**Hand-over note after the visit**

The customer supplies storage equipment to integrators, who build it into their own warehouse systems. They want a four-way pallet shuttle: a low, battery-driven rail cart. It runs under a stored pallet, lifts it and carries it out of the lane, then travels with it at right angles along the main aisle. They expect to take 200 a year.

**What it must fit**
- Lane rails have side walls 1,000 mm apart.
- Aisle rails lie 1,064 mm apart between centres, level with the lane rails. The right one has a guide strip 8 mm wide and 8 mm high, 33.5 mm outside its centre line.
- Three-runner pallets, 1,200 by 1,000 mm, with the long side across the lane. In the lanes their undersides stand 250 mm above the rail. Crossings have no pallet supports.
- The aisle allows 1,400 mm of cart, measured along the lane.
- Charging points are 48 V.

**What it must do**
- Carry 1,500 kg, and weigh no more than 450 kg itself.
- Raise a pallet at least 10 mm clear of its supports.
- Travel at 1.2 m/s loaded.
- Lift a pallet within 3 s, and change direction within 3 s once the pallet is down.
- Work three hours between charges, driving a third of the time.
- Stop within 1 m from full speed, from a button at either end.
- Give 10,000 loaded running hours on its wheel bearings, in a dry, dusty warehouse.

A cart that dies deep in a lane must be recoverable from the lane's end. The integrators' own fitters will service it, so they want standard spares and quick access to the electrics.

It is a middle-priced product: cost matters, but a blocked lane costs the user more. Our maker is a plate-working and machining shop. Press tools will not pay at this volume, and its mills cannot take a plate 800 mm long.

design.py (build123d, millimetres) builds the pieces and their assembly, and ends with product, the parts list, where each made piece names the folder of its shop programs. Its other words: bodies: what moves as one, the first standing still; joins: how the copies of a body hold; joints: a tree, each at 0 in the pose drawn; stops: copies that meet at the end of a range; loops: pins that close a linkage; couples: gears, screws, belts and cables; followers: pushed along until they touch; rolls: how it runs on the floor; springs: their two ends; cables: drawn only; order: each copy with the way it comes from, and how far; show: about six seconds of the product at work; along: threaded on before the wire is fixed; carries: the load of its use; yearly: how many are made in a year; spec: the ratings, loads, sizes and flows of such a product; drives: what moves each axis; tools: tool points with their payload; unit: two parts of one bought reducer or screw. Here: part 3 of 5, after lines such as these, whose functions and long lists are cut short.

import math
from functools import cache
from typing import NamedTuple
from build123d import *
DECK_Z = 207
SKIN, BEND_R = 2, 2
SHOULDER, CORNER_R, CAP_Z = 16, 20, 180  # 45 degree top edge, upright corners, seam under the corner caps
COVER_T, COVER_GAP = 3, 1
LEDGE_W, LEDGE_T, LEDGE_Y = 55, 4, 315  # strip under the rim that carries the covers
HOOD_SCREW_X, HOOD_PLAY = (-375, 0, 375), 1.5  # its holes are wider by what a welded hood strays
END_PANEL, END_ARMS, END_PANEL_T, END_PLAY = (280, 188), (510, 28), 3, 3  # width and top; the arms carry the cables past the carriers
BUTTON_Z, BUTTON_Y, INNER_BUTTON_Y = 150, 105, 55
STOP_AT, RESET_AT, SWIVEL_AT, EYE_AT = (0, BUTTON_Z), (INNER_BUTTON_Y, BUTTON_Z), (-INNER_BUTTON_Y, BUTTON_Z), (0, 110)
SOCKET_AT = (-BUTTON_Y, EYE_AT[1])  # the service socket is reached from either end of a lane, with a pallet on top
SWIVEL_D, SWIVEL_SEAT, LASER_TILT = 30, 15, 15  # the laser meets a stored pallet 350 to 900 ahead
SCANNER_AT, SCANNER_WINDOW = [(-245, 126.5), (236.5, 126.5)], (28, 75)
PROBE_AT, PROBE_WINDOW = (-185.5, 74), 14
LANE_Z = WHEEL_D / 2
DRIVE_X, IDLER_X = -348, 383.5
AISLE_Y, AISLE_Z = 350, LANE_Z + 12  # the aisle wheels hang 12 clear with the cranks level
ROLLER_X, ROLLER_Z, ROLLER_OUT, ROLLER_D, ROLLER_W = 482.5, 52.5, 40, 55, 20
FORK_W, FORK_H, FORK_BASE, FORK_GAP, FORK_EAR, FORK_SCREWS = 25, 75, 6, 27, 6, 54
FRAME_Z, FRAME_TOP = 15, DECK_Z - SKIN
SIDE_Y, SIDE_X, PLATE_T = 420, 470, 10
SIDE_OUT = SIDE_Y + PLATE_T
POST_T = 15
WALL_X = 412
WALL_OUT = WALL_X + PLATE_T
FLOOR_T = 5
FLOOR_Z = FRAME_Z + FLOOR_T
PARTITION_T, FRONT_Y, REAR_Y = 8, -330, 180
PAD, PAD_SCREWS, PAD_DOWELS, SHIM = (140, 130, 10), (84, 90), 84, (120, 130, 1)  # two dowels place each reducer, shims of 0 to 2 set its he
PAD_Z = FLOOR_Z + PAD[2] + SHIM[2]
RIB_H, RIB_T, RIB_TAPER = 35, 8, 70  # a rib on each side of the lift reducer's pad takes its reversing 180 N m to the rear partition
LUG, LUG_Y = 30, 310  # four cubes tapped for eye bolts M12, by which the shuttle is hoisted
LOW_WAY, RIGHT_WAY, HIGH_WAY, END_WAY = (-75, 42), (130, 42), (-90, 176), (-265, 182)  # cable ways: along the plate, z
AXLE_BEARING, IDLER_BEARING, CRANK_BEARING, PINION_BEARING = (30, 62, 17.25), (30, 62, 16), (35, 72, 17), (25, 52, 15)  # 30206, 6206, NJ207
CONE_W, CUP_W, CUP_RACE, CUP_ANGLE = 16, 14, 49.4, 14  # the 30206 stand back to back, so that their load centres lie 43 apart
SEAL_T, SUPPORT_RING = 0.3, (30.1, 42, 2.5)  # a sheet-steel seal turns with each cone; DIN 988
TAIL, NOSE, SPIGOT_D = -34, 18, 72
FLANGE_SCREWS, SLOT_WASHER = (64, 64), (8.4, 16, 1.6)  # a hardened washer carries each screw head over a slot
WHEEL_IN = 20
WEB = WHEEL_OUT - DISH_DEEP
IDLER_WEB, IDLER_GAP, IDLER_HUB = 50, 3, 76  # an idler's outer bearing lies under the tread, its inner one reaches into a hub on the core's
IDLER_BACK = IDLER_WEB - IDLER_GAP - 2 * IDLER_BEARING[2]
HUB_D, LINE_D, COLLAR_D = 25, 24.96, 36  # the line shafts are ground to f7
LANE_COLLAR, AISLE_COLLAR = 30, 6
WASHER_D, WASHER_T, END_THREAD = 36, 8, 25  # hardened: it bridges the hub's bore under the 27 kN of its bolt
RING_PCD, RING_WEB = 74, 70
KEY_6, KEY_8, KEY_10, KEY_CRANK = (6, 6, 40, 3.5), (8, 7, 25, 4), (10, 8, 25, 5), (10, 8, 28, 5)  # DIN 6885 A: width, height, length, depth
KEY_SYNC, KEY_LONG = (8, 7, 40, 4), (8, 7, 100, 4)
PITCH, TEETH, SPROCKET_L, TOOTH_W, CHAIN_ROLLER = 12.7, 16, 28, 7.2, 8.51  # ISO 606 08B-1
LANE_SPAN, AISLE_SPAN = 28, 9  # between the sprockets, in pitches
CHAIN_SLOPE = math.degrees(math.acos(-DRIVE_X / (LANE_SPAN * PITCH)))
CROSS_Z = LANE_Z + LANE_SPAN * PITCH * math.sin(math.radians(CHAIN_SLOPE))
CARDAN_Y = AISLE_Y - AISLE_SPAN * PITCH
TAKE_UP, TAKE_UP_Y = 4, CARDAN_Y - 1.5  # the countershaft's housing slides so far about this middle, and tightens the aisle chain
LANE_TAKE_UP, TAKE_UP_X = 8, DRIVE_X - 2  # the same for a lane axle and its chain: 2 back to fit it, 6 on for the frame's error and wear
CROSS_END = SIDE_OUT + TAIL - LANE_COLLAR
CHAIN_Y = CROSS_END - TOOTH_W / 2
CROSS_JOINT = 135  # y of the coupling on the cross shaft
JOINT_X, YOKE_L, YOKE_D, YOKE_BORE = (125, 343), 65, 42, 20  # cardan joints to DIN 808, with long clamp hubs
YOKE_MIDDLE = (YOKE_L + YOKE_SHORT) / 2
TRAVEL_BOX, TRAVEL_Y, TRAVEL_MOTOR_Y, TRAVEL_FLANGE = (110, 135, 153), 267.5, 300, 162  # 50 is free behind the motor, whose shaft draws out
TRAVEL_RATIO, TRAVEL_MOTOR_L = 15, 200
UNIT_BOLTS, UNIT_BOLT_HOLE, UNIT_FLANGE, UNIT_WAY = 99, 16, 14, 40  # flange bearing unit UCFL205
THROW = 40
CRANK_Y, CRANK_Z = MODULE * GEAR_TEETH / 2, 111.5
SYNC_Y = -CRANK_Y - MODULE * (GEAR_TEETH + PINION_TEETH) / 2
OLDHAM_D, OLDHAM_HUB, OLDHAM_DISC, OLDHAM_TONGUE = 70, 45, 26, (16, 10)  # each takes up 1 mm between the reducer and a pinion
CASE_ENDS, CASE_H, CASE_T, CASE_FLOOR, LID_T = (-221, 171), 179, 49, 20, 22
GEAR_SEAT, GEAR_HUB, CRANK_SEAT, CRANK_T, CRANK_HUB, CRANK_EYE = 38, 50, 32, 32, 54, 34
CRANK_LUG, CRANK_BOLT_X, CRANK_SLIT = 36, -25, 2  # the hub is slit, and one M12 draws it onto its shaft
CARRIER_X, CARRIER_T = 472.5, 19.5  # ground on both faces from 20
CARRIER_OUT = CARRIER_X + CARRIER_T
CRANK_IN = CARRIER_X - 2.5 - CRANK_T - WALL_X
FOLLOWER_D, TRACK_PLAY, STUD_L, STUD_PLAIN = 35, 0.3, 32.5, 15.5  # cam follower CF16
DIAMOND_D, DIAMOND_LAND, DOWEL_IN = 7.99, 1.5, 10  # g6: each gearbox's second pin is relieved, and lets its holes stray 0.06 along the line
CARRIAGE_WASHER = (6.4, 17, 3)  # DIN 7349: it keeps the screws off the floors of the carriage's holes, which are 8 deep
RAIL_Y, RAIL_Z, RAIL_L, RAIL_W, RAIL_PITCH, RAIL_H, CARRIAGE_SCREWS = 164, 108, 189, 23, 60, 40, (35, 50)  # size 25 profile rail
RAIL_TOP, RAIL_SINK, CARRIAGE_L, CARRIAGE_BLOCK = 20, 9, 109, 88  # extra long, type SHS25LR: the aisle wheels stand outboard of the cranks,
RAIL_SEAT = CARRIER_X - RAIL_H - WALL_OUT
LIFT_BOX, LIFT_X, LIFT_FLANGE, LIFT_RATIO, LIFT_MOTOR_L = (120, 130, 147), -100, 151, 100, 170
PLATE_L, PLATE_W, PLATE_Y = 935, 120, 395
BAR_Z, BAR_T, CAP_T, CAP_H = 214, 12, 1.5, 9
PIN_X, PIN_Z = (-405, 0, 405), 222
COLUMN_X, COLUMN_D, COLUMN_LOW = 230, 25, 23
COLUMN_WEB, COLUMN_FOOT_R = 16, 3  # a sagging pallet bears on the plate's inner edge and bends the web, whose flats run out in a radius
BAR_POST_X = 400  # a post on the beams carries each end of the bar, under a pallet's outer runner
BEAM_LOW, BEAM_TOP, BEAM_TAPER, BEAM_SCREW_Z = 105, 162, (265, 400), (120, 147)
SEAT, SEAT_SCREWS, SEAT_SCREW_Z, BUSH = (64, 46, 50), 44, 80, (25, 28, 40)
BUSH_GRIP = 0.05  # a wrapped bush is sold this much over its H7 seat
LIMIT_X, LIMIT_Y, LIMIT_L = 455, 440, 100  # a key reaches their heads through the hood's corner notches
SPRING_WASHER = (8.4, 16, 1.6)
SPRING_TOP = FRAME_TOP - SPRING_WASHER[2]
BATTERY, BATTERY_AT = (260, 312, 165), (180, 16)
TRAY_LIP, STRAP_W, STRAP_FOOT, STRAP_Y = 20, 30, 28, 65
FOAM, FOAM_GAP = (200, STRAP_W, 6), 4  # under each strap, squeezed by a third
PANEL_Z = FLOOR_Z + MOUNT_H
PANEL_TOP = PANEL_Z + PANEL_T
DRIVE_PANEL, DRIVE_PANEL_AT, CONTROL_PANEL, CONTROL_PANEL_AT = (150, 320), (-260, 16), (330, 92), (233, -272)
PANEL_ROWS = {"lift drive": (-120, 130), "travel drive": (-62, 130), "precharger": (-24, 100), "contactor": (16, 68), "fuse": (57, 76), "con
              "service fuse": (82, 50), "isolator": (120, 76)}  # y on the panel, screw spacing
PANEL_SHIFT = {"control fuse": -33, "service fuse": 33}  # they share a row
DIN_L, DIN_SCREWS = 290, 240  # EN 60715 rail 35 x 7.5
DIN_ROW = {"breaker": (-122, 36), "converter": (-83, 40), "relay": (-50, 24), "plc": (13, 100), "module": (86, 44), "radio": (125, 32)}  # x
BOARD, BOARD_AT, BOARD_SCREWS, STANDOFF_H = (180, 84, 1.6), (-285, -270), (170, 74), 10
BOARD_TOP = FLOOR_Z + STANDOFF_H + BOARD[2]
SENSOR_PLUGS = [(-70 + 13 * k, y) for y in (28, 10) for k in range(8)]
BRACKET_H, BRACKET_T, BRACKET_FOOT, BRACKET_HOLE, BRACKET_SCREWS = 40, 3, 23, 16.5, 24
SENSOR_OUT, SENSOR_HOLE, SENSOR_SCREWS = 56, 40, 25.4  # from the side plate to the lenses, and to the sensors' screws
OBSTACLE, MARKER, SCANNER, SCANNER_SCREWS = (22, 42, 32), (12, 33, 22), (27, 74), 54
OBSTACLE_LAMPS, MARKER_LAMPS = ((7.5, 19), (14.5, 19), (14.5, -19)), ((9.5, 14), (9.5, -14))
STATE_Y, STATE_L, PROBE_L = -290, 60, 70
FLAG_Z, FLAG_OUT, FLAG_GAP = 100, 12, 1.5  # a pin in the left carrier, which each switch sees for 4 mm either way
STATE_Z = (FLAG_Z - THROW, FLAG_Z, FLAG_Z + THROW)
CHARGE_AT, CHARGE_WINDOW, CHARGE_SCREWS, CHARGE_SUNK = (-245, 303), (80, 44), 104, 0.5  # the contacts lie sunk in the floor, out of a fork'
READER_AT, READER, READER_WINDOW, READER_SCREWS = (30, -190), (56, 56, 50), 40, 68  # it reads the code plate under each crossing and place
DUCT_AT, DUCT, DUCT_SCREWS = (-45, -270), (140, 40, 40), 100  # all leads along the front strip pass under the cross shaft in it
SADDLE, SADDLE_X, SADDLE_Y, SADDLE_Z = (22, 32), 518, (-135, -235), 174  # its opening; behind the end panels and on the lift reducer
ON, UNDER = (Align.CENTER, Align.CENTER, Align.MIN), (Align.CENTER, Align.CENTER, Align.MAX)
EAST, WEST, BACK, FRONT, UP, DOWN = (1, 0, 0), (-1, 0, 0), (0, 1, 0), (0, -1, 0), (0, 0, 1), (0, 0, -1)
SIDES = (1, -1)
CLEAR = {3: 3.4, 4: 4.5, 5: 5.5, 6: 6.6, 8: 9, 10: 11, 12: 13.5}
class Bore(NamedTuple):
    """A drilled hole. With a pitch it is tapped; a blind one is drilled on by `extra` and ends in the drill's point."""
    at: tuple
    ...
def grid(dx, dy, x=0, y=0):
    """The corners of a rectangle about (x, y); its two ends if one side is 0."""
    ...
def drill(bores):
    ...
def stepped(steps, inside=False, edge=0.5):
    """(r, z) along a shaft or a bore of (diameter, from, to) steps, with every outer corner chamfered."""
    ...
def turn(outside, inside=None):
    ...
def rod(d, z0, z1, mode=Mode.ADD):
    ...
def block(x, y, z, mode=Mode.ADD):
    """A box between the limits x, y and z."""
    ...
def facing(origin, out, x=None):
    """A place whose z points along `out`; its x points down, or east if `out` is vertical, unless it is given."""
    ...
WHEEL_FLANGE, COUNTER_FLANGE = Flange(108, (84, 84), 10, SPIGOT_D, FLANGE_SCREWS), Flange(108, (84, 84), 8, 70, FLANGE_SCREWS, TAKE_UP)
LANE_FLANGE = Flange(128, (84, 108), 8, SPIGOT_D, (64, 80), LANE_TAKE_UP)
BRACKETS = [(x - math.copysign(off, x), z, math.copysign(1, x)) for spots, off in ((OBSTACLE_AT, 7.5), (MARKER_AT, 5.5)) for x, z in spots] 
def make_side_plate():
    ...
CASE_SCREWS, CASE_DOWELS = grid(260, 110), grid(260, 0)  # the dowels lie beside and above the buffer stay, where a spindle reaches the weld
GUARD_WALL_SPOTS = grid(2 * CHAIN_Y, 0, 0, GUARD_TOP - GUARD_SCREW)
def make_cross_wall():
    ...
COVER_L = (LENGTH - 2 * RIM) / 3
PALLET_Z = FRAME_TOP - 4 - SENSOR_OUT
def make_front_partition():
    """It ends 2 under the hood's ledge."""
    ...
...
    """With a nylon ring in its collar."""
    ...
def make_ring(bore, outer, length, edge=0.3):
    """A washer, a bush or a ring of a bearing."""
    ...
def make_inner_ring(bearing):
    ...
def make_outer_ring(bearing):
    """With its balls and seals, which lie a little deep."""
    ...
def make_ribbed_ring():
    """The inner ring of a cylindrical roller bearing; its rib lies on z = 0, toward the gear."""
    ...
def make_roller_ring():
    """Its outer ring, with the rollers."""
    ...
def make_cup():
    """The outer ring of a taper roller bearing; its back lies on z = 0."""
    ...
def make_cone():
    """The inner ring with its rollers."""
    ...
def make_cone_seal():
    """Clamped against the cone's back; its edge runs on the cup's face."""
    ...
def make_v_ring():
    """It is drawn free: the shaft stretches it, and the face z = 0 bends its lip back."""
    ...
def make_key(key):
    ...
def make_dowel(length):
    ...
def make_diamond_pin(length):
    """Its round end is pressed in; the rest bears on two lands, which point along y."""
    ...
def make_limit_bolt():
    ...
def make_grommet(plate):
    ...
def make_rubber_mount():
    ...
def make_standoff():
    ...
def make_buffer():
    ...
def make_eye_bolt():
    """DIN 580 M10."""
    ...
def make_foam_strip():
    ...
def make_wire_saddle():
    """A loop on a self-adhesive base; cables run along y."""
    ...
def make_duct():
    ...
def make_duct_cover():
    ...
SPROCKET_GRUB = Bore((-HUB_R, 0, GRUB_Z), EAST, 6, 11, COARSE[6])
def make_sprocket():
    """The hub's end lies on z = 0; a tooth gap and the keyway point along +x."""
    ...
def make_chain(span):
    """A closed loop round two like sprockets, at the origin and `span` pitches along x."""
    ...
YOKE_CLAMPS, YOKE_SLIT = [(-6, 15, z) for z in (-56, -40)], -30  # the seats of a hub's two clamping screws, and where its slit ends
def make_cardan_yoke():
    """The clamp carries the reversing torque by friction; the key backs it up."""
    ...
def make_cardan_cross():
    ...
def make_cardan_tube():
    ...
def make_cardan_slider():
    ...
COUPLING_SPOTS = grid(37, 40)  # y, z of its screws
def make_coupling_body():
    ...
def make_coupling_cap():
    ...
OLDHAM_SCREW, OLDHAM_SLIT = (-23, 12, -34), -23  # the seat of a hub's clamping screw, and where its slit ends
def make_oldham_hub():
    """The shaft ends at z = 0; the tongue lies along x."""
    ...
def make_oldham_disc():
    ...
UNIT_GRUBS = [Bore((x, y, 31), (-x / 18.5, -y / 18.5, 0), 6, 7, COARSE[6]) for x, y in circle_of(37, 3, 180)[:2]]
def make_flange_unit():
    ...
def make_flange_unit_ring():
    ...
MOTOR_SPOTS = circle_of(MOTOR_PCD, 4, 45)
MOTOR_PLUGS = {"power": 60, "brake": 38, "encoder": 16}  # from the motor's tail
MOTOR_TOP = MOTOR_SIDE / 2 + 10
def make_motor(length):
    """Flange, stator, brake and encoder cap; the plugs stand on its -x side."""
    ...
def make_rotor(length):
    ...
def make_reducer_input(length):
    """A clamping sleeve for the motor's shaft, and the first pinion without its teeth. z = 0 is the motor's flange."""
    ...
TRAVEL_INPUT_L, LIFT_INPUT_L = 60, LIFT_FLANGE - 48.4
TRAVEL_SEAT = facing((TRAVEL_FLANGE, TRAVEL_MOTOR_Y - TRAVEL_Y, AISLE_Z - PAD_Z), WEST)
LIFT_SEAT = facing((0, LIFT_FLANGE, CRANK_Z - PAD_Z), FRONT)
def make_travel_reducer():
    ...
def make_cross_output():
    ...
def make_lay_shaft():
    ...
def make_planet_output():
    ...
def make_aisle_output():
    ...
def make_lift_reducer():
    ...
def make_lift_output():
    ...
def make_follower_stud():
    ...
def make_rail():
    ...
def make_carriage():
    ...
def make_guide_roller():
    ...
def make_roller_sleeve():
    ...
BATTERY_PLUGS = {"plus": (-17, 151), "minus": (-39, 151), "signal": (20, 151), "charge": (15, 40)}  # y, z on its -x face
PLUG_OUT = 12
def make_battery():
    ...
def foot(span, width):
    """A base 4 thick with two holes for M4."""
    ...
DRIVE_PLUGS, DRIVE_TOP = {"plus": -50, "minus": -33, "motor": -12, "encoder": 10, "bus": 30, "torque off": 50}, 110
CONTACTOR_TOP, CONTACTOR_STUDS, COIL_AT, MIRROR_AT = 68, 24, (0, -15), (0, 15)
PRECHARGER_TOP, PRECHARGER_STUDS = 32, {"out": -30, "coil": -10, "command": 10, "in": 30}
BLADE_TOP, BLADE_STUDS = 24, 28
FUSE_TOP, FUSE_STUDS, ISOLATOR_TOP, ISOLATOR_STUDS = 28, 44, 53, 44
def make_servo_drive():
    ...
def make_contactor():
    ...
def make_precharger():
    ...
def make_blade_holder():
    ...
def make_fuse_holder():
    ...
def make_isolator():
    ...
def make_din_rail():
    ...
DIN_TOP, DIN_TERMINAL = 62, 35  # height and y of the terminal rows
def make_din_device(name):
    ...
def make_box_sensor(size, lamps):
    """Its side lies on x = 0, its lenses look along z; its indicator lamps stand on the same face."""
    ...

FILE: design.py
@cache
def make_scanner():
    with BuildPart() as scanner:
        Box(*SCANNER, SENSOR_OUT, align=ON)
        with Locations((0, 0, SENSOR_OUT)):
            with GridLocations(12, 13, 2, 3):  # six lens cells
                Box(9.5, 10.5, 2, align=UNDER, mode=Mode.SUBTRACT)
            with GridLocations(0, SCANNER_SCREWS, 1, 2):
                Hole(CLEAR[5] / 2)
        with BuildSketch(Plane.XY.offset(SENSOR_OUT)):
            with GridLocations(0, SCANNER_SCREWS, 1, 2):  # hexagonal pockets for the screw heads
                RegularPolygon(7.5, 6, rotation=30)
        extrude(amount=-9, mode=Mode.SUBTRACT)
    return scanner.part


@cache
def make_probe(length):
    with BuildPart() as probe:
        turn(stepped([(12, -length, 0)], edge=1))
        rod(6, -0.6, 0, Mode.SUBTRACT)
    return probe.part


@cache
def make_code_reader():
    """It looks down through the floor."""
    with BuildPart() as reader:
        foot(READER_SCREWS, READER[1])
        Box(*READER, align=ON)
        rod(READER_WINDOW - 6, 0, 2, Mode.SUBTRACT)
    return reader.part


BARREL = 35  # how far the fittings on the ends reach in


@cache
def make_fitting(kind):
    """A key switch, reset button, lamp, antenna or sensor for one hole in the end panel."""
    d, collar, high = {"key": (22, 29.5, 14), "reset": (22, 29.5, 12), "lamp": (22, 29.5, 10), "antenna": (22, 44, 16), "eye": (18, 24, 5)}[kind]
    with BuildPart() as fitting:
        turn([(d / 2 - 1, -BARREL), (d / 2, 1 - BARREL), (d / 2, 0), (collar / 2, 0), (collar / 2, 0.6 * high), (0.38 * collar, high)])
        if kind == "key":
            block((-10, 10), (-1, 1), (high, high + 20))
    return fitting.part

@cache
def make_service_socket():
    """Its two contacts lie deep in a keyed insert, where no finger reaches them."""
    with BuildPart() as socket:
        turn(stepped([(22, -BARREL, 0), (29.5, 0, 3), (24, 3, 14)]))
        rod(18, 5, 14, Mode.SUBTRACT)
        block((-10.5, 0), (-1.5, 1.5), (5, 14), Mode.SUBTRACT)
        drill([Bore((*p, 5), DOWN, 3.6, 14) for p in grid(0, 8)])
    return socket.part


@cache
def make_socket_cap():
    with BuildPart() as cap:
        turn(stepped([(28, 4, 17)], edge=1))
        rod(24, 4, 14, Mode.SUBTRACT)
    return cap.part


TILTED, SWIVEL_THREAD = Rot(0, -LASER_TILT, 0), 10


@cache
def make_swivel():
    """A ball mount, locked with its seat tilted by LASER_TILT."""
    with BuildPart() as mount:
        turn(stepped([(SWIVEL_D, -SWIVEL_THREAD, 0), (SWIVEL_D + 6, 0, 8)]))
        with Locations(TILTED):
            Cylinder(12.5, SWIVEL_SEAT, align=ON)
            Cylinder(9, 3 * SWIVEL_SEAT, mode=Mode.SUBTRACT)
    return mount.part


@cache
def make_stop_body():
    with BuildPart() as body:
        turn(stepped([(22, -13, 0), (29.5, 0, 11)]))
        rod(18.3, 5, 11, Mode.SUBTRACT)
    return body.part


@cache
def make_stop_head():
    with BuildPart() as head:
        rod(40, 20, 39)
        fillet(head.edges().group_by(Axis.Z)[-1], 9)
        rod(18, 10.2, 20)
    return head.part


@cache
def make_stop_contacts():
    with BuildPart() as contacts:
        block((-14.5, 14.5), (-14.5, 14.5), (-19, -13))
        for y in (-5, 5):
            block((-19, 19), (y - 4.8, y + 4.8), (-47, -19))
    return contacts.part


CHARGE_PADS, CONTACT_T = grid(40, 0), 3
CHARGE_FACE = CHARGE_SUNK + CONTACT_T - FLOOR_T


@cache
def make_charge_block():
    with BuildPart() as holder:
        Box(CHARGE_SCREWS + 16, CHARGE_WINDOW[1] + 8, 5, align=ON)
        Box(*CHARGE_WINDOW, -CHARGE_FACE, align=UNDER)
        drill([Bore((*p, 5), DOWN, CLEAR[5], 5) for p in grid(CHARGE_SCREWS, 0)] + [Bore((*p, 5), DOWN, 8, 5 + FLOOR_T) for p in CHARGE_PADS])
    return holder.part


@cache
def make_charge_contact():
    with BuildPart() as contact:
        block((-15, 15), (-18, 18), (CHARGE_FACE - CONTACT_T, CHARGE_FACE))
        rod(8, CHARGE_FACE, 15)
        rod(13, 5, 9)
    return contact.part


# ---------------------------------------------------------------- places

def spread(frames, spots, z=0):
    return [f * Pos(*p, z) for f in frames for p in spots]


def key_on(frame, seat):
    key, d, z = seat
    return frame * facing((d / 2 - key[3], 0, z), EAST)


def grub_in(frame, bore, shaft_d, length):
    """A set screw in its hole, with its tip on the shaft."""
    return frame * facing(tuple(Vector(0, 0, bore.at[2]) - Vector(bore.along) * (shaft_d / 2 + length)), tuple(-Vector(bore.along)))


LANES = (-1, 1)  # front, rear
SIDE_PLATES = [facing((0, y, 0), FRONT, EAST) for y in (-SIDE_Y, SIDE_OUT)]
POSTS = [facing((x, s * (SIDE_OUT - POST_T), 0), (0, s, 0), (-s, 0, 0)) for s in LANES for x in (-ROLLER_X, ROLLER_X)]
FORKS = [p * Pos(0, ROLLER_Z, POST_T) for p in POSTS]
ROLLERS = [Pos(x, s * (SIDE_OUT + ROLLER_OUT), ROLLER_Z) for s in LANES for x in (-ROLLER_X, ROLLER_X)]
SLANT = (math.sin(math.radians(CHAIN_SLOPE)), 0, -math.cos(math.radians(CHAIN_SLOPE)))  # square to the lane chains
# Axle units: lane front and rear; driven aisle right and left; free aisle right and left; countershaft right and left
UNIT_AXES = [((DRIVE_X, s * SIDE_OUT, LANE_Z), (0, s, 0)) for s in LANES] + [((s * CARRIER_OUT, y, AISLE_Z), (s, 0, 0)) for y in (AISLE_Y, -AISLE_Y, CARDAN_Y) for s in SIDES]
HOUSINGS = [facing(*axis) for axis in UNIT_AXES]
FLANGES = [LANE_FLANGE] * 2 + [WHEEL_FLANGE] * 4 + [COUNTER_FLANGE] * 2
HOUSING_SEATS = [*[facing((TAKE_UP_X, s * SIDE_OUT, LANE_Z), (0, s, 0)) for s in LANES], *HOUSINGS[2:6], *[facing((s * CARRIER_OUT, TAKE_UP_Y, AISLE_Z), (s, 0, 0)) for s in SIDES]]
HOUSING_HOLES = [(place, flange) for seat, flange in zip(HOUSING_SEATS, FLANGES) for place in spread([seat], grid(*flange.screws), flange.t)]
AXLES = [facing(*axis, SLANT) for axis in UNIT_AXES[:2]] + HOUSINGS[2:]
IDLERS = [facing((IDLER_X, s * SIDE_OUT, LANE_Z), (0, s, 0)) for s in LANES]
CROSS, OUTPUT = facing((0, CROSS_JOINT - 0.5, CROSS_Z), FRONT, SLANT), facing((0, 0, CROSS_Z), BACK, SLANT)
SPROCKETS = [*[a * Pos(0, 0, LANE_STEPS[0][1]) for a in AXLES[:2]], *[a * Pos(0, 0, AISLE_STEPS[0][1]) for a in AXLES[2:4] + AXLES[6:]],
             *[facing((0, s * (CROSS_END - SPROCKET_L), CROSS_Z), (0, s, 0), SLANT) for s in LANES]]
AISLE_CHAIN_X = CARRIER_OUT + TAIL - AISLE_COLLAR - TOOTH_W / 2
AISLE_SHAFT = facing((0, CARDAN_Y, AISLE_Z), EAST)
PLANETS, LAY = [facing((0, TRAVEL_MOTOR_Y, z), EAST) for z in (AISLE_Z, CROSS_Z)]
YOKES = [facing((s * x, CARDAN_Y, AISLE_Z), (s * way, 0, 0)) for s in SIDES for x, way in zip(JOINT_X, (1, -1))]
FLANGE_UNIT = facing((0, FRONT_Y + PARTITION_T, CROSS_Z), BACK, EAST)
UNIT_RING = facing((0, FRONT_Y + PARTITION_T, CROSS_Z), BACK)
TRAVEL, LIFT = [Pos(*p, PAD_Z) for p in PADS]
MOTORS = [TRAVEL * TRAVEL_SEAT, LIFT * LIFT_SEAT]
SYNC = facing((0, SYNC_Y, CRANK_Z), EAST, UP)
COUPLING = OUTPUT * Pos(0, 0, CROSS_JOINT)
BOXES = [facing((s * WALL_X, 0, CRANK_Z), (s, 0, 0), BACK) for s in SIDES]
CRANKS = [box * Pos(*p) * Rot(0, 0, turned) for box in BOXES for p, turned in zip(CRANK_AXES, (180, 0))]
CRANK_BOLTS = [Pos((c * Pos(CRANK_BOLT_X, 0, CRANK_IN + CRANK_T / 2)).position) for c in CRANKS]
PINIONS = [box * Pos(*PINION_AXIS) * Rot(0, 0, 180) for box in BOXES]
# Oldham hubs: on the pinions, and on the synchronising shaft, whose upright tongues slide into the discs from above
OLDHAM_HUBS = [*[p * Pos(0, 0, PINION_END) * Rot(180, 0, 0) for p in PINIONS], *[SYNC * Rot(turned, 0, 0) * Pos(0, 0, SYNC_END) for turned in (0, 180)]]
FOLLOWERS = [c * Pos(THROW, 0, CRANK_IN + CRANK_T) for c in CRANKS]
GUIDE_PLATES = [facing((s * WALL_OUT, 0, 0), (s, 0, 0), (0, s, 0)) for s in SIDES]
RAILS = [facing((s * (WALL_OUT + RAIL_SEAT), y, RAIL_Z), (s, 0, 0)) for s in SIDES for y in (-RAIL_Y, RAIL_Y)]
CARRIERS = [facing((s * CARRIER_X, 0, 0), (s, 0, 0), (0, s, 0)) for s in SIDES]
PLATES = [Rot(0, 0, turned) * Pos(0, PLATE_Y) for turned in (180, 0)]
COLUMNS = spread(PLATES, grid(2 * COLUMN_X, 0))
BEAMS = [p * facing((0, COLUMN_WEB / 2, 0), BACK, WEST) for p in PLATES]
LIMITS = spread(PLATES, grid(2 * LIMIT_X, 0, 0, LIMIT_Y - PLATE_Y))
ENDS = [Rot(0, 0, turned) for turned in (0, 180)]
on_end = lambda k, at: ENDS[k] * facing((END_X, *at), EAST)
STOPS, RESETS, EYES, SWIVELS, SOCKETS, TOW_EYES = [[on_end(k, at) for k in (0, 1)] for at in (STOP_AT, RESET_AT, EYE_AT, SWIVEL_AT, SOCKET_AT, STAY_SPOTS[1])]
LASERS = [swivel * TILTED * Pos(0, 0, SWIVEL_SEAT) for swivel in SWIVELS]
KEY_SWITCH, LAMP_RIGHT, ANTENNA, LAMP_LEFT = [on_end(k, (s * BUTTON_Y, BUTTON_Z)) for k in (0, 1) for s in (-1, 1)]
BUFFERS = [on_end(k, at) for k in (0, 1) for at in STAY_SPOTS[::2]]
BEHIND = Pos(0, 0, -END_PANEL_T) * Rot(180, 0, 0)
COVERS = [Pos(k * COVER_L, 0, FRAME_TOP) for k in (-1, 1, 0)]
# Brackets: front obstacle sensors, rear obstacle sensors, front markers
BRACKET_PLACES = [facing((x, lane * SIDE_OUT, z), (0, lane, 0), (s, 0, 0)) for lane, spots in ((-1, BRACKETS[:2]), (1, BRACKETS[:2]), (-1, BRACKETS[2:])) for x, z, s in spots]
upright = lambda place, wide: place if place.y_axis.direction.Z > 0 else place * Pos(wide, 0) * Rot(0, 0, 180)  # on either hand of its bracket
PALLET_SENSORS = [facing((s * COVER_L, REAR_Y + PARTITION_T, PALLET_Z), UP, BACK) for s in (-1, 1)]
SCANNERS = [facing((x, -SIDE_OUT, z), FRONT, EAST) for x, z in SCANNER_AT]
PROBE_TIP = CARRIER_X - FLAG_OUT - FLAG_GAP
PROBES = [facing((PROBE_AT[0], -SIDE_OUT - SENSOR_OUT, PROBE_AT[1]), FRONT), *[facing((-PROBE_TIP, STATE_Y, z), WEST) for z in STATE_Z]]
DRIVE_BOARD, CONTROLS = Pos(*DRIVE_PANEL_AT, PANEL_TOP), Pos(*CONTROL_PANEL_AT, PANEL_TOP)
row = lambda name: DRIVE_BOARD * Pos(PANEL_SHIFT.get(name, 0), PANEL_ROWS[name][0])
din = lambda name: CONTROLS * Pos(DIN_ROW[name][0], 0)
PACK = Pos(*BATTERY_AT, FLOOR_Z + SKIN)
STRAPS = spread([PACK], grid(0, 2 * STRAP_Y))
CHARGE = Pos(*CHARGE_AT, FLOOR_Z)
READER_PLACE, DUCT_PLACE = Pos(*READER_AT, FLOOR_Z) * Rot(0, 0, 90), Pos(*DUCT_AT, FLOOR_Z)
# Saddles hold the cables off the wheel carriers and the synchronising shaft.
SADDLES = [*[facing((s * STAY_X, y, SADDLE_Z), (-s, 0, 0)) for s in SIDES for y in SADDLE_Y], facing((LIFT_X - LIFT_BOX[0] / 2, SYNC_Y, SADDLE_Z - 8), WEST)]

# Screws by their job: standard, thread, length and places.
# Those of the wheels, drives and lift, the idlers' nuts and the followers' studs are set in medium-strength thread locker
side_screws = lambda frames, size: [f * facing((size[0], y, SENSOR_HOLE), EAST) for f in frames for _, y in grid(0, SENSOR_SCREWS)]
SCREWS = {
    "Housing screw": ("ISO4762", 8, 20, [place * Pos(0, 0, SLOT_WASHER[2] if flange.slide else 0) for place, flange in HOUSING_HOLES]),
    "End bolt": ("ISO4017", 10, 30, [a * Pos(0, 0, z + WASHER_T) for a, z in zip(AXLES, [WEB] * 6 + [WHEEL_IN] * 2)]),
    "Ring screw": ("ISO4762", 6, 30, spread([AXLES[2], AXLES[4]], RING_SPOTS, RING_WEB)),
    "Fork screw": ("ISO4762", 8, 20, spread(FORKS, grid(0, FORK_SCREWS), FORK_BASE)),
    "Roller pin": ("ISO7380", 10, 45, [r * Pos(0, 0, FORK_EARS[1]) for r in ROLLERS]),
    "Sprocket grub": ("ISO4026", 6, 10, [grub_in(s, SPROCKET_GRUB, HUB_D, 10) for s in SPROCKETS]),
    "Yoke screw": ("ISO4762", 6, 16, [y * facing(seat, WEST) for y in YOKES for seat in YOKE_CLAMPS]),
    "Crank bolt": ("ISO4762", 12, 70, [b * Pos(0, 0, CRANK_HUB / 2) for b in CRANK_BOLTS]),
    "Unit grub": ("ISO4026", 6, 6, [grub_in(UNIT_RING, bore, LINE_D, 6) for bore in UNIT_GRUBS]),
    "Unit bolt": ("ISO4017", 14, 40, spread([FLANGE_UNIT], grid(UNIT_BOLTS, 0), UNIT_FLANGE)),
    "Coupling screw": ("ISO4762", 6, 20, [COUPLING * facing((-8, *p), WEST) for p in COUPLING_SPOTS]),
    "Hub screw": ("ISO4762", 8, 25, [hub * facing(OLDHAM_SCREW, BACK) for hub in OLDHAM_HUBS]),
    "Motor screw": ("ISO4762", 6, 20, [m * Pos(*p, -10) * Rot(180, 0, 0) for m in MOTORS for p in MOTOR_SPOTS]),
    "Reducer screw": ("ISO7380", 10, 25, [facing((*p, FLOOR_Z), DOWN) for pad in PADS for p in grid(*PAD_SCREWS, *pad)]),
    "Guard screw": ("ISO4762", 4, 6, [Pos(*p, FLOOR_Z + SKIN) for p in GUARD_SPOTS] + [facing((SKIN - WALL_X, *p), EAST) for p in GUARD_WALL_SPOTS]),
    "Lid screw": ("ISO4762", 8, 30, [box * facing((*p, LID_SINK[1] - CASE_T - LID_T), DOWN) for box in BOXES for p in LID_SCREWS]),
    "Case screw": ("ISO4762", 10, 40, spread(BOXES, CASE_SCREWS, PLATE_T + GUIDE_T)),
    "Rail screw": ("ISO4762", 6, 20, spread(RAILS, [(k * RAIL_PITCH, 0) for k in (-1, 0, 1)], RAIL_TOP - RAIL_SINK)),
    "Carriage screw": ("ISO4762", 6, 30, spread(CARRIERS, CARRIAGE_SPOTS, CARRIER_T + CARRIAGE_WASHER[2])),
    "Seat screw": ("ISO4762", 10, 25, [c * facing((x, SIDE_OUT - PLATE_Y, SEAT_SCREW_Z), BACK) for c in COLUMNS for x, _ in grid(SEAT_SCREWS, 0)]),
    "Beam screw": ("ISO7380", 8, 35, spread(BEAMS, BEAM_SPOTS, PLATE_T)),
    "Plate screw": ("ISO10642", 10, 25, spread(PLATES, BAR_SPOTS, BAR_Z + BAR_T)),
    "Hood screw": ("ISO7380", 5, 12, [Pos(x, s * (SIDE_Y + PLATE_T / 2), DECK_Z) for s in LANES for x in HOOD_SCREW_X]),
    "Cover screw": ("ISO10642", 4, 8, [Pos(*p, FRAME_TOP + COVER_T) for p in LEDGE_SPOTS]),
    "Bracket screw": ("ISO4762", 4, 10, spread(BRACKET_PLACES, BRACKET_SPOTS, BRACKET_T)),
    "Obstacle screw": ("ISO4762", 3, 25, side_screws(BRACKET_PLACES[:4], OBSTACLE)),
    "Marker screw": ("ISO4762", 3, 16, side_screws(BRACKET_PLACES[4:] + PALLET_SENSORS, MARKER)),
    "Scanner screw": ("ISO4762", 5, 55, spread(SCANNERS, grid(0, SCANNER_SCREWS), SENSOR_OUT - 9)),
    "Strap screw": ("ISO4762", 5, 10, [Pos(*p, FLOOR_Z + 2 * SKIN) for p in TRAY_SPOTS]),
    "Device screw": ("ISO4762", 4, 8, spread([DRIVE_BOARD], DEVICE_SPOTS, 4)),
    "Panel screw": ("ISO4762", 4, 8, [Pos(*p, PANEL_TOP) for p in MOUNT_SPOTS]),
    "DIN screw": ("ISO4762", 4, 6, spread([CONTROLS], grid(DIN_SCREWS, 0), 1)),
    "Board screw": ("ISO4762", 3, 6, [Pos(*p, BOARD_TOP) for p in board_posts(*BOARD_AT)]),
    "Charge screw": ("ISO4762", 5, 10, spread([CHARGE], grid(CHARGE_SCREWS, 0), 5)),
    "Reader screw": ("ISO4762", 4, 8, [Pos(*p, FLOOR_Z + 4) for p in READER_SPOTS]),
    "Duct screw": ("ISO4762", 4, 6, [Pos(*p, FLOOR_Z + 2) for p in DUCT_SPOTS]),
}


def screws(job):
    kind, m, length, places = SCREWS[job]
    return [place * make_screw(kind, m, length) for place in places]


def at_each(places, piece, z=0):
    return [place * Pos(0, 0, z) * piece for place in places]


def bearing_places(frames, *heights):
    return [f * Pos(0, 0, z) for f in frames for z in heights]


AXLE_BEARINGS = [a * Pos(0, 0, z) * Rot(turned, 0, 0) for a in AXLES for z, turned in ((TAIL_IN, 180), (NOSE_IN, 0))]
IDLER_BEARINGS = bearing_places(IDLERS, IDLER_BACK, IDLER_LAND[1])
CRANK_BEARINGS = [c * Pos(0, 0, z) * Rot(turned, 0, 0) for c in CRANKS for z, turned in ((-CASE_T, 180), (-CASE_FLOOR, 0))]
PINION_BEARINGS = bearing_places(PINIONS, -CASE_T - PINION_BEARING[2], -CASE_FLOOR)

if __name__ == "__main__":
    assembly = Compound(children=[
        Pos(0, 0, FRAME_Z) * make_floor(),  # Floor-1
        *at_each([Pos(*p, FLOOR_Z) for p in PADS], make_drive_pad()),  # Drive pad
        *at_each([TRAVEL, LIFT], make_drive_shim(), -SHIM[2]),  # Drive shim
        *at_each([facing((LIFT_X + s * (PAD[0] + RIB_T) / 2 - RIB_T / 2, 0, FLOOR_Z), EAST, BACK) for s in SIDES], make_floor_rib()),  # Floor rib
        *at_each([Pos(*p, FLOOR_Z) for pad in PADS for p in grid(PAD_DOWELS, 0, *pad)], make_dowel(20)),  # Pad dowel
        facing((0, FRONT_Y + PARTITION_T, 0), FRONT, EAST) * make_front_partition(),  # Front partition-1
        facing((0, REAR_Y + PARTITION_T, 0), FRONT, EAST) * make_rear_partition(),  # Rear partition-1
        *at_each([facing((x, 0, 0), EAST, BACK) for x in (WALL_X, -WALL_OUT)], make_cross_wall()),  # Cross wall
        *at_each(SIDE_PLATES, make_side_plate()),  # Side plate
        *at_each(POSTS, make_corner_post()),  # Corner post
        *at_each(ENDS, make_buffer_stay()),  # Buffer stay
        *at_each(spread(ENDS, grid(0, 2 * LUG_Y, LUG_X), FRAME_TOP - LUG), make_hoist_lug()),  # Hoist lug
        *at_each([end * facing((STAY_X, 0, 0), EAST, BACK) for end in ENDS], make_end_panel()),  # End panel
        *at_each(FORKS, make_roller_fork()),  # Roller fork
        *at_each(ROLLERS, make_guide_roller()),  # Guide roller
        *at_each(ROLLERS, make_roller_sleeve()),  # Roller sleeve
        *at_each(ROLLERS, make_nut(10, 16, 5), -FORK_EARS[1] - 5),  # Roller nut
        make_front_skirt(),  # Front skirt-1
        make_rear_skirt(),  # Rear skirt-1
        *at_each(ENDS, make_end_skirt()),  # End skirt
        *at_each([Pos(x * CORNER_X, y * CORNER_Y, CAP_Z) * Rot(0, 0, 90 * k) for k, (x, y) in enumerate(((1, 1), (-1, 1), (-1, -1), (1, -1)))], make_corner_cap()),  # Corner cap
        *at_each([e * Pos(0, LEDGE_Y, FRAME_TOP - LEDGE_T) for e in ENDS], make_deck_ledge()),  # Deck ledge
        COVERS[0] * make_left_cover(),  # Left cover-1
        COVERS[1] * make_right_cover(),  # Right cover-1
        COVERS[2] * make_middle_cover(),  # Middle cover-1
        *at_each(HOUSINGS[:2], make_lane_housing()),  # Lane housing
        *at_each(HOUSINGS[2:6], make_axle_housing()),  # Axle housing
        *at_each(HOUSINGS[6:], make_counter_housing()),  # Counter housing
        *at_each([place for place, flange in HOUSING_HOLES if flange.slide], make_ring(*SLOT_WASHER, 0.1)),  # Slot washer
        *at_each(AXLE_BEARINGS, make_cup()),  # Axle bearing outer
        *at_each(AXLE_BEARINGS, make_cone()),  # Axle bearing inner
        *at_each(AXLE_BEARINGS, make_cone_seal()),  # Axle seal
        *at_each(AXLES, make_ring(*SUPPORT_RING), WHEEL_IN - SUPPORT_RING[2]),  # Support ring
        *at_each(AXLES, make_axle_spacer(), CONE_BACKS[0] + CONE_W),  # Axle spacer
        *at_each(AXLES[:2], make_lane_axle()),  # Lane axle
        *at_each(AXLES[2:4], make_aisle_axle()),  # Aisle axle
        *at_each(AXLES[4:6], make_free_axle()),  # Free axle
        *at_each(AXLES[6:], make_countershaft()),  # Countershaft
        *at_each([AXLES[k] for k in (0, 1, 3, 5)], make_drive_core()),  # Drive core
        *at_each([AXLES[2], AXLES[4]], make_guide_core()),  # Guide core
        *at_each([AXLES[2], AXLES[4]], make_guide_ring()),  # Guide ring
        *at_each(IDLERS, make_idler_core()),  # Idler core
        *at_each(AXLES[:6] + IDLERS, make_tyre()),  # Tyre
        *at_each(AXLES[:6], make_end_washer(), WEB),  # End washer
        *at_each(AXLES[6:], make_end_washer(), WHEEL_IN),  # End washer
        *at_each([key_on(a, WHEEL_KEY) for a in AXLES[:6]], make_key(KEY_8)),  # Wheel key
        *at_each(IDLERS, make_stub_axle()),  # Stub axle
        *at_each(IDLER_BEARINGS, make_outer_ring(IDLER_BEARING)),  # Idler bearing outer
        *at_each(IDLER_BEARINGS, make_inner_ring(IDLER_BEARING)),  # Idler bearing inner
        *at_each(IDLERS, make_idler_spacer(), IDLER_LAND[0]),  # Idler spacer
        *at_each(IDLERS, make_ring(21, 37, 3), IDLER_WEB),  # Idler washer
        *at_each(IDLERS, make_nut(20, 30, 10), STUB_NUT),  # Idler nut
        *at_each([i * Rot(180, 0, 0) for i in IDLERS], make_lock_nut(20, 30), PLATE_T),  # Stub nut
        *at_each(SPROCKETS, make_sprocket()),  # Sprocket
        *at_each([key_on(s, (KEY_8, HUB_D, SPROCKET_L / 2)) for s in SPROCKETS], make_key(KEY_8)),  # Sprocket key
        *at_each([Pos(DRIVE_X, s * CHAIN_Y, LANE_Z) * Rot(90, 0, CHAIN_SLOPE) for s in LANES], make_chain(LANE_SPAN)),  # Lane chain
        *at_each([facing((s * AISLE_CHAIN_X, CARDAN_Y, AISLE_Z), EAST, BACK) for s in SIDES], make_chain(AISLE_SPAN)),  # Aisle chain
        *at_each([Pos(0, s * CHAIN_Y) for s in LANES], make_chain_guard()),  # Chain guard
        TRAVEL * make_travel_reducer(),  # Travel reducer-1
        OUTPUT * make_cross_output(),  # Cross output-1
        AISLE_SHAFT * make_aisle_output(),  # Aisle output-1
        PLANETS * make_planet_output(),  # Planet output-1
        LAY * make_lay_shaft(),  # Lay shaft-1

        MOTORS[0] * make_reducer_input(TRAVEL_INPUT_L),  # Travel input-1
        MOTORS[0] * make_motor(TRAVEL_MOTOR_L),  # Travel motor-1
        MOTORS[0] * make_rotor(TRAVEL_MOTOR_L),  # Travel rotor-1
        CROSS * make_cross_shaft(),  # Cross shaft-1
        FLANGE_UNIT * make_flange_unit(),  # Flange unit-1
        UNIT_RING * make_flange_unit_ring(),  # Flange unit ring-1
        *at_each(spread([FLANGE_UNIT * Rot(180, 0, 0)], grid(UNIT_BOLTS, 0)), make_lock_nut(14, 21), PARTITION_T),  # Unit nut
        *at_each(YOKES, make_cardan_yoke()),  # Cardan yoke
        *at_each(YOKES, make_cardan_cross()),  # Cardan cross
        *at_each([y * Rot(180, 0, 90) for y in YOKES[::2]], make_cardan_tube()),  # Cardan tube
        *at_each([y * Rot(180, 0, 90) for y in YOKES[1::2]], make_cardan_slider()),  # Cardan slider
        *at_each([key_on(y, (KEY_6, YOKE_BORE, -YOKE_MIDDLE)) for y in YOKES], make_key(KEY_6)),  # Yoke key
        COUPLING * make_coupling_body(),  # Coupling body-1
        COUPLING * make_coupling_cap(),  # Coupling cap-1
        *at_each([key_on(COUPLING, (KEY_8, HUB_D, s * 18.5)) for s in SIDES], make_key(KEY_8)),  # Coupling key
        *at_each(OLDHAM_HUBS, make_oldham_hub()),  # Oldham hub
        *at_each(OLDHAM_HUBS[2:], make_oldham_disc(), SYNC_GAP),  # Oldham disc
        *at_each([key_on(hub, (KEY_SYNC, HUB_D, -OLDHAM_HUB / 2)) for hub in OLDHAM_HUBS], make_key(KEY_SYNC)),  # Hub key
        LIFT * make_lift_reducer(),  # Lift reducer-1
        SYNC * Pos(0, 0, LIFT_X) * make_lift_output(),  # Lift output-1
        MOTORS[1] * make_reducer_input(LIFT_INPUT_L),  # Lift input-1
        MOTORS[1] * make_motor(LIFT_MOTOR_L),  # Lift motor-1
        MOTORS[1] * make_rotor(LIFT_MOTOR_L),  # Lift rotor-1
        SYNC * make_sync_shaft(),  # Sync shaft-1
        key_on(SYNC, SYNC_SHAFT.seats[1]) * make_key(KEY_LONG),  # Long key-1
        *at_each(BOXES, make_gear_case()),  # Gear case
        *at_each(BOXES, make_gear_lid()),  # Gear lid
        *at_each(spread(BOXES, CASE_DOWELS[:1], -DOWEL_IN), make_dowel(30)),  # Case dowel
        *at_each(spread(BOXES, CASE_DOWELS[1:], -DOWEL_IN), make_diamond_pin(30)),  # Diamond pin
        *at_each(spread(BOXES, LID_DOWELS, -CASE_T - DOWEL_IN), make_dowel(20)),  # Lid dowel
        *at_each(PINIONS, make_pinion()),  # Pinion
        *at_each(PINION_BEARINGS, make_outer_ring(PINION_BEARING)),  # Pinion bearing outer
        *at_each(PINION_BEARINGS, make_inner_ring(PINION_BEARING)),  # Pinion bearing inner
        *at_each(CRANKS, make_crank_shaft()),  # Crank shaft
        *at_each(CRANKS, make_crank_gear()),  # Crank gear
        *at_each(CRANK_BEARINGS, make_roller_ring()),  # Crank bearing outer
        *at_each(CRANK_BEARINGS, make_ribbed_ring()),  # Crank bearing inner
        *at_each([key_on(c, GEAR_KEY) for c in CRANKS], make_key(KEY_10)),  # Gear key
        *at_each([key_on(c, CRANK_KEY) for c in CRANKS], make_key(KEY_CRANK)),  # Crank key
        *at_each(CRANKS, make_crank(), CRANK_IN),  # Crank
        *at_each([b * Rot(180, 0, 0) for b in CRANK_BOLTS], make_lock_nut(12, 18), CRANK_HUB / 2),  # Crank nut
        *at_each(CRANKS, make_v_ring(), PLATE_T),  # Crank seal
        *at_each(FOLLOWERS, make_follower_stud()),  # Follower stud
        *at_each(FOLLOWERS, make_ring(22.06, FOLLOWER_D, 17.8), 0.9),  # Follower roller
        *at_each(GUIDE_PLATES, make_guide_plate()),  # Guide plate
        *at_each(RAILS, make_rail()),  # Rail
        *at_each(RAILS, make_carriage()),  # Carriage
        *at_each(CARRIERS, make_wheel_carrier()),  # Wheel carrier
        *at_each(spread(CARRIERS, CARRIAGE_SPOTS), make_ring(*CARRIAGE_WASHER), CARRIER_T),  # Carriage washer
        CARRIERS[1] * Pos(-STATE_Y, FLAG_Z, -FLAG_OUT) * make_dowel(30),  # Flag pin-1
        *at_each(COLUMNS, make_column_seat(), BEAM_LOW),  # Column seat
        *at_each(COLUMNS, make_ring(BUSH[0], BUSH[1] + BUSH_GRIP, BUSH[2], 0.4), BEAM_LOW - 1 - BUSH[2]),  # Column bush
        *at_each(COLUMNS, make_column()),  # Column
        *at_each(spread(PLATES, grid(2 * BAR_POST_X, 0)), make_bar_post()),  # Bar post
        *at_each(BEAMS, make_inner_beam(), -COLUMN_WEB - PLATE_T),  # Inner beam
        *at_each(BEAMS, make_outer_beam()),  # Outer beam
        *at_each(PLATES, make_lifting_bar(), BAR_Z),  # Lifting bar
        *at_each(PLATES, make_lifting_cap(), BAR_Z + BAR_T),  # Lifting cap
        *at_each([p * facing((x, s * PLATE_W / 2, PIN_Z), (0, -s, 0)) for p in PLATES for s in SIDES for x in PIN_X], make_ring(1.8, 3, 10, 0.2)),  # Cap pin
        *at_each([p * facing((0, 0, BAR_Z), DOWN) for p in LIMITS], make_limit_bolt()),  # Limit bolt
        *at_each(LIMITS, make_return_spring(), BAR_Z - LIMIT_L),  # Return spring
        *at_each(LIMITS, make_ring(*SPRING_WASHER), SPRING_TOP),  # Spring seat
        *at_each(BRACKET_PLACES, make_sensor_bracket()),  # Sensor bracket
        *at_each([upright(p, OBSTACLE[0]) for p in BRACKET_PLACES[:4]], make_box_sensor(OBSTACLE, OBSTACLE_LAMPS)),  # Obstacle sensor
        *at_each(BRACKET_PLACES[4:] + PALLET_SENSORS, make_box_sensor(MARKER, MARKER_LAMPS)),  # Marker sensor
        *at_each(SCANNERS, make_scanner()),  # Scanner
        PROBES[0] * make_probe(PROBE_L),  # Rail sensor-1
        *at_each(PROBES[1:], make_probe(STATE_L)),  # Proximity switch
        READER_PLACE * make_code_reader(),  # Code reader-1
        *at_each([PROBES[0] * Pos(0, 0, -SENSOR_OUT), *[p * Pos(0, 0, WALL_OUT - PROBE_TIP) for p in PROBES[1:]]], make_nut(12, 18, 6)),  # Switch nut
        *at_each([facing((x, s * SIDE_OUT, z), (0, s, 0)) for s in LANES for x, z in (LOW_WAY, RIGHT_WAY)], make_grommet(PLATE_T)),  # Plate grommet
        *at_each([facing((s * WALL_OUT, *END_WAY), (s, 0, 0)) for s in SIDES], make_grommet(PLATE_T)),  # Plate grommet
        *at_each([facing((x, y + PARTITION_T, z), BACK) for y, (x, z) in ((FRONT_Y, LOW_WAY), (REAR_Y, LOW_WAY), (REAR_Y, HIGH_WAY))], make_grommet(PARTITION_T)),  # Partition grommet
        *at_each(STOPS, make_stop_body()),  # Stop body
        *at_each(STOPS, make_stop_head()),  # Stop head
        *at_each(STOPS, make_stop_contacts()),  # Stop contacts
        KEY_SWITCH * make_fitting("key"),  # Key switch-1
        ANTENNA * make_fitting("antenna"),  # Antenna-1
        *at_each([LAMP_RIGHT, LAMP_LEFT], make_fitting("lamp")),  # Status lamp
        *at_each(EYES, make_fitting("eye")),  # End sensor
        *at_each(RESETS, make_fitting("reset")),  # Reset button
        *at_each(SOCKETS, make_service_socket()),  # Service socket
        *at_each(SOCKETS, make_socket_cap()),  # Socket cap
        *at_each(SWIVELS, make_swivel()),  # Swivel mount
        *at_each([p * BEHIND for p in SWIVELS], make_nut(SWIVEL_D, 36, 5)),  # Swivel nut
        *at_each(LASERS, make_fitting("eye")),  # Pallet laser
        *at_each([p * BEHIND for p in (*STOPS, KEY_SWITCH, ANTENNA, LAMP_RIGHT, LAMP_LEFT, *RESETS, *SOCKETS)], make_nut(22, 27, 6)),  # Panel nut
        *at_each([p * BEHIND for p in EYES], make_nut(18, 24, 4)),  # Sensor nut
        *at_each(BUFFERS, make_buffer()),  # Buffer
        *at_each(TOW_EYES, make_eye_bolt()),  # Tow eye
        *at_each(SADDLES, make_wire_saddle()),  # Wire saddle
        DUCT_PLACE * make_duct(),  # Wiring duct-1
        DUCT_PLACE * make_duct_cover(),  # Duct cover-1
        Pos(*BATTERY_AT, FLOOR_Z) * make_battery_tray(),  # Battery tray-1
        PACK * make_battery(),  # Battery-1
        *at_each(STRAPS, make_battery_strap()),  # Battery strap
        *at_each(STRAPS, make_foam_strip(), BATTERY[2] + FOAM_GAP),  # Foam strip
        *at_each([Pos(*p, FLOOR_Z) for p in MOUNT_SPOTS], make_rubber_mount()),  # Rubber mount
        Pos(*DRIVE_PANEL_AT, PANEL_Z) * make_drive_panel(),  # Drive panel-1
        *at_each([row("travel drive"), row("lift drive")], make_servo_drive()),  # Servo drive
        row("contactor") * make_contactor(),  # Contactor-1
        row("precharger") * make_precharger(),  # Precharger-1
        row("control fuse") * make_blade_holder(),  # Control fuse-1
        row("service fuse") * make_blade_holder(),  # Service fuse-1
        row("fuse") * make_fuse_holder(),  # Main fuse-1
        row("isolator") * make_isolator(),  # Isolator-1
        Pos(*CONTROL_PANEL_AT, PANEL_Z) * make_control_panel(),  # Control panel-1
        CONTROLS * make_din_rail(),  # DIN rail-1
        din("breaker") * make_din_device("breaker"),  # Breaker-1
        din("converter") * make_din_device("converter"),  # Converter-1
        din("relay") * make_din_device("relay"),  # Safety relay-1
        din("plc") * make_din_device("plc"),  # PLC-1
        din("module") * make_din_device("module"),  # Input module-1
        din("radio") * make_din_device("radio"),  # Radio client-1
        *at_each([Pos(*p, FLOOR_Z) for p in board_posts(*BOARD_AT)], make_standoff()),  # Standoff
        Pos(*BOARD_AT, FLOOR_Z + STANDOFF_H) * make_interface_board(),  # Interface board-1
        CHARGE * make_charge_block(),  # Charge block-1
        *at_each(spread([CHARGE], CHARGE_PADS), make_charge_contact()),  # Charge contact
        *screws("Housing screw"),  # Housing screw
        *screws("End bolt"),  # End bolt
        *screws("Ring screw"),  # Ring screw
        *screws("Fork screw"),  # Fork screw
        *screws("Roller pin"),  # Roller pin
        *screws("Sprocket grub"),  # Sprocket grub
        *screws("Yoke screw"),  # Yoke screw
        *screws("Crank bolt"),  # Crank bolt
        *screws("Unit grub"),  # Unit grub
        *screws("Unit bolt"),  # Unit bolt
        *screws("Coupling screw"),  # Coupling screw
        *screws("Hub screw"),  # Hub screw
        *screws("Motor screw"),  # Motor screw
        *screws("Reducer screw"),  # Reducer screw
        *screws("Guard screw"),  # Guard screw
        *screws("Lid screw"),  # Lid screw
        *screws("Case screw"),  # Case screw
        *screws("Rail screw"),  # Rail screw
        *screws("Carriage screw"),  # Carriage screw
        *screws("Seat screw"),  # Seat screw
        *screws("Beam screw"),  # Beam screw
        *screws("Plate screw"),  # Plate screw
        *screws("Hood screw"),  # Hood screw
        *screws("Cover screw"),  # Cover screw
        *screws("Bracket screw"),  # Bracket screw
        *screws("Obstacle screw"),  # Obstacle screw
        *screws("Marker screw"),  # Marker screw
        *screws("Scanner screw"),  # Scanner screw
        *screws("Strap screw"),  # Strap screw
        *screws("Device screw"),  # Device screw
        *screws("Panel screw"),  # Panel screw
        *screws("DIN screw"),  # DIN screw
        *screws("Board screw"),  # Board screw
        *screws("Charge screw"),  # Charge screw
        *screws("Reader screw"),  # Reader screw
        *screws("Duct screw"),  # Duct screw
    ])


# ---------------------------------------------------------------- cables

def cable(d, finish, *corners):
    """A cable on the frame: straight runs between the corners, and bends of over three diameters' radius."""
    points = [c.position if isinstance(c, Location) else Vector(c) for c in corners]
    ways = [(b - a).normalized() for a, b in zip(points, points[1:])]
    through = [(points[0], ways[0])]
    for corner, u, v in zip(points[1:], ways, ways[1:]):
        back = 3.15 * d * math.tan(math.radians(u.get_angle(v)) / 2)
        through += [(corner - u * back, u), (corner + v * back, v)]
    through.append((points[-1], ways[-1]))
    return {"d": d, "finish": finish, "through": [["frame", [round(v, 2) for v in p], [round(v, 4) for v in way]] for p, way in through]}


def point(place, x=0, y=0, z=0):
    return tuple((place * Pos(x, y, z)).position)


def level(p, z):
    return (p[0], p[1], z)


def down_to(p, z):
    """The last two corners of a cable that comes at height z and drops onto the terminal p."""
    return [level(p, z), p]


def arch(d, finish, a, b, z, *via):
    """From one upright terminal to another, at height z."""
    return cable(d, finish, a, level(a, z), *[(*p, z) for p in via], *down_to(b, z))


on_board = lambda p: (BOARD_AT[0] + p[0], BOARD_AT[1] + p[1], BOARD_TOP)
plug = lambda k: on_board(SENSOR_PLUGS[k])
terminal = lambda name, x=0, side=1: point(din(name), x, side * DIN_TERMINAL, DIN_TOP)
drive_plug = lambda name, which: point(row(name), DRIVE_PLUGS[which], 0, DRIVE_TOP)
motor_plug = lambda k, which: point(MOTORS[k], -MOTOR_TOP, 0, MOTOR_PLUGS[which] - (TRAVEL_MOTOR_L, LIFT_MOTOR_L)[k])
pack_plug = lambda which: point(PACK, -BATTERY[0] / 2 - PLUG_OUT, *BATTERY_PLUGS[which])
sensor_tail = lambda place, size: point(place, size[0] / 2, 0, SENSOR_OUT - size[2])
FUSE_IN, FUSE_OUT = [point(row("fuse"), s * FUSE_STUDS / 2, 0, FUSE_TOP) for s in SIDES]
SWITCH_OUT, SWITCH_IN = [point(row("isolator"), s * ISOLATOR_STUDS / 2, 0, ISOLATOR_TOP) for s in SIDES]
MAIN_IN, MAIN_OUT = [point(row("contactor"), s * CONTACTOR_STUDS / 2, 0, CONTACTOR_TOP) for s in SIDES]
COIL, MIRROR = [point(row("contactor"), *at, CONTACTOR_TOP) for at in (COIL_AT, MIRROR_AT)]
BLADE_IN, BLADE_OUT = [point(row("control fuse"), s * BLADE_STUDS / 2, 0, BLADE_TOP) for s in SIDES]
SERVICE_IN, SERVICE_OUT = [point(row("service fuse"), s * BLADE_STUDS / 2, 0, BLADE_TOP) for s in SIDES]
precharger = lambda which: point(row("precharger"), PRECHARGER_STUDS[which], 0, PRECHARGER_TOP)
relay = lambda k, side: terminal("relay", 6 * (k % 4) - 9, side * (0.85, 1.15)[k // 4])  # two tiers of four on each shoulder
ALLEY_X, STRIP_Y, RIB_RUN = -172, -268, FLOOR_Z + RIB_H + 3  # cable runs: beside the lift reducer, in front of it, and on its rib
RED, BLACK, ORANGE, GREEN, GREY, YELLOW = [f"{colour} rubber" for colour in ("red", "black", "orange", "green", "grey", "yellow")]


def to_board(dx, dz, k):
    """From the front bay through the partition to sensor plug k."""
    x, z = LOW_WAY[0] + dx, LOW_WAY[1] + dz
    return [(x, FRONT_Y + 30 + dx, z), (x, FRONT_Y + 30 + dx, 72 + k), *down_to(plug(k), 72 + k)]


def front_left(dx, k, *start):
    y, z = start[-1][1], LOW_WAY[1] - 5
    return cable(4, GREY, *start, level(start[-1], z), (LOW_WAY[0] + dx, y, z), *to_board(dx, -5, k))


def front_right(dx, k, *start):
    y, z, run = start[-1][1], LOW_WAY[1] + 5, dx - PLATE_Y
    return cable(4, GREY, *start, level(start[-1], z), (RIGHT_WAY[0] + dx, y, z), (RIGHT_WAY[0] + dx, run, z), (LOW_WAY[0] + dx, run, z), *to_board(dx, 5, k))


def behind_sensor(place, size, y):
    tail = sensor_tail(place, size)
    return [tail, (tail[0], y, tail[2])]


def from_rear(dx, k, *start):
    x, z = LOW_WAY[0] + dx, LOW_WAY[1] - 6
    return cable(4, GREY, *start, (x, start[-1][1], z), (x, 160 - dx, z), (-125, 160 - dx, z), (-150, 160 - dx, RIB_RUN), (ALLEY_X + dx, 160 - dx, RIB_RUN),
                 (ALLEY_X + dx, SYNC_Y - 40, RIB_RUN), (ALLEY_X + dx, STRIP_Y - dx, 72 + k), *down_to(plug(k), 72 + k))


def from_pallet_sensor(n, k):
    tail, x, z = sensor_tail(PALLET_SENSORS[n], MARKER), HIGH_WAY[0] + (-3, 3)[n], HIGH_WAY[1] - 8.5
    return cable(4, GREY, tail, level(tail, z - 3), (x, tail[1], z), (x, 160 + 5 * n, z), (ALLEY_X + 5 * n, 160 + 5 * n, z), (ALLEY_X + 5 * n, STRIP_Y, z), *down_to(plug(k), z))


def by_duct(lane, tier, right, left):
    """From the height `right` down into the duct, under the cross shaft and up to the height `left`."""
    y, z, reach = DUCT_AT[1] + 7 * lane, FLOOR_Z + 10 + 8 * tier, DUCT[0] / 2 + 37 - 7 * tier
    return [(DUCT_AT[0] + s * reach, y, height) for s, height in ((1, right), (1, z), (-1, z), (-1, left))]


def across(d, finish, a, run, b, *via):
    """From a terminal of the controls through the duct to one in the left half."""
    z = run[-1][2]
    return cable(d, finish, a, level(a, run[0][2]), *run, *[(*p, z) for p in via], *down_to(b, z))


def alley(dx, y):
    """Through the saddle on the lift reducer, and on to y."""
    return [(ALLEY_X + dx, SYNC_Y - 68), (ALLEY_X + dx, y)]


def from_end(finish, start, tier, end, run=()):
    """From a fitting on an end panel through its saddles, over the carrier and through the cross wall; `run` takes it to the other half."""
    x, z = start[-1][0], END_WAY[1] + (-6, 0.5)[tier]
    y = END_WAY[0] + SADDLE_X + 3 - abs(x)
    inside = [(math.copysign(WALL_X - 22, x), y, z), *run]
    return cable(4, finish, *start, level(start[-1], z), (x, y, z), *inside, *down_to(end, inside[-1][2]))


def beside_fitting(place, dx, dy=0, dz=11):
    """Where the lead leaves a fitting's angled plug."""
    x, y, z = place.position
    return (math.copysign(SADDLE_X + dx, x), y + dy, z + dz)


def from_left(lane):
    return by_duct(lane, 2, 172 + 5 * lane, END_WAY[1])[::-1]


def from_socket(k, pole, finish, end, *inside):
    """A lead of 4 mm2 from a service socket: behind the end panel, up beside the wheel carrier and over it through the cross wall."""
    x, y, z = SOCKETS[k].position
    s, low, high, rise = math.copysign(1, x), z - 32, END_WAY[1] + 7, END_WAY[0] + 18 + 3 * pole
    behind, way = s * (SADDLE_X - 1 - 3 * pole), END_WAY[0] + 3 * pole
    return cable(5, finish, (behind, y, z - 11), (behind, y, low), (behind, rise + 40, low), (s * (CARRIER_OUT + 13), rise, low), (s * (CARRIER_OUT + 13), rise, high), (s * CARRIER_X, rise, high),
                 (s * (WALL_OUT + 12), way, high), (s * (WALL_X - 15), way, high), *inside, *down_to(end, inside[-1][2]))


def from_travel_motor(d, finish, which, dx, dz, *end):
    start, x, z = motor_plug(0, which), HIGH_WAY[0] + dx, HIGH_WAY[1] + dz
    return cable(d, finish, start, level(start, 190 + dz), (x, start[1] + 2 * dx, 190 + dz), (x, CARDAN_Y, z), (x, 150, z), *end)


OUTSIDE = SIDE_OUT + 10
left_obstacle = lambda n, s: [*(run := behind_sensor(BRACKET_PLACES[n], OBSTACLE, s * OUTSIDE)), level(run[-1], 100), (run[-1][0] + 32, s * OUTSIDE, 100)]
right_obstacle = behind_sensor(BRACKET_PLACES[3], OBSTACLE, OUTSIDE)
PROBE_TAILS = [point(p, 0, 0, -length) for p, length in zip(PROBES, (PROBE_L, *[STATE_L] * 3))]
READER_TAIL = point(READER_PLACE, 0, -READER[1] / 2, 30)
CHARGE_STUDS, CHARGE_IN = [point(CHARGE, *p, 15) for p in CHARGE_PADS], pack_plug("charge")
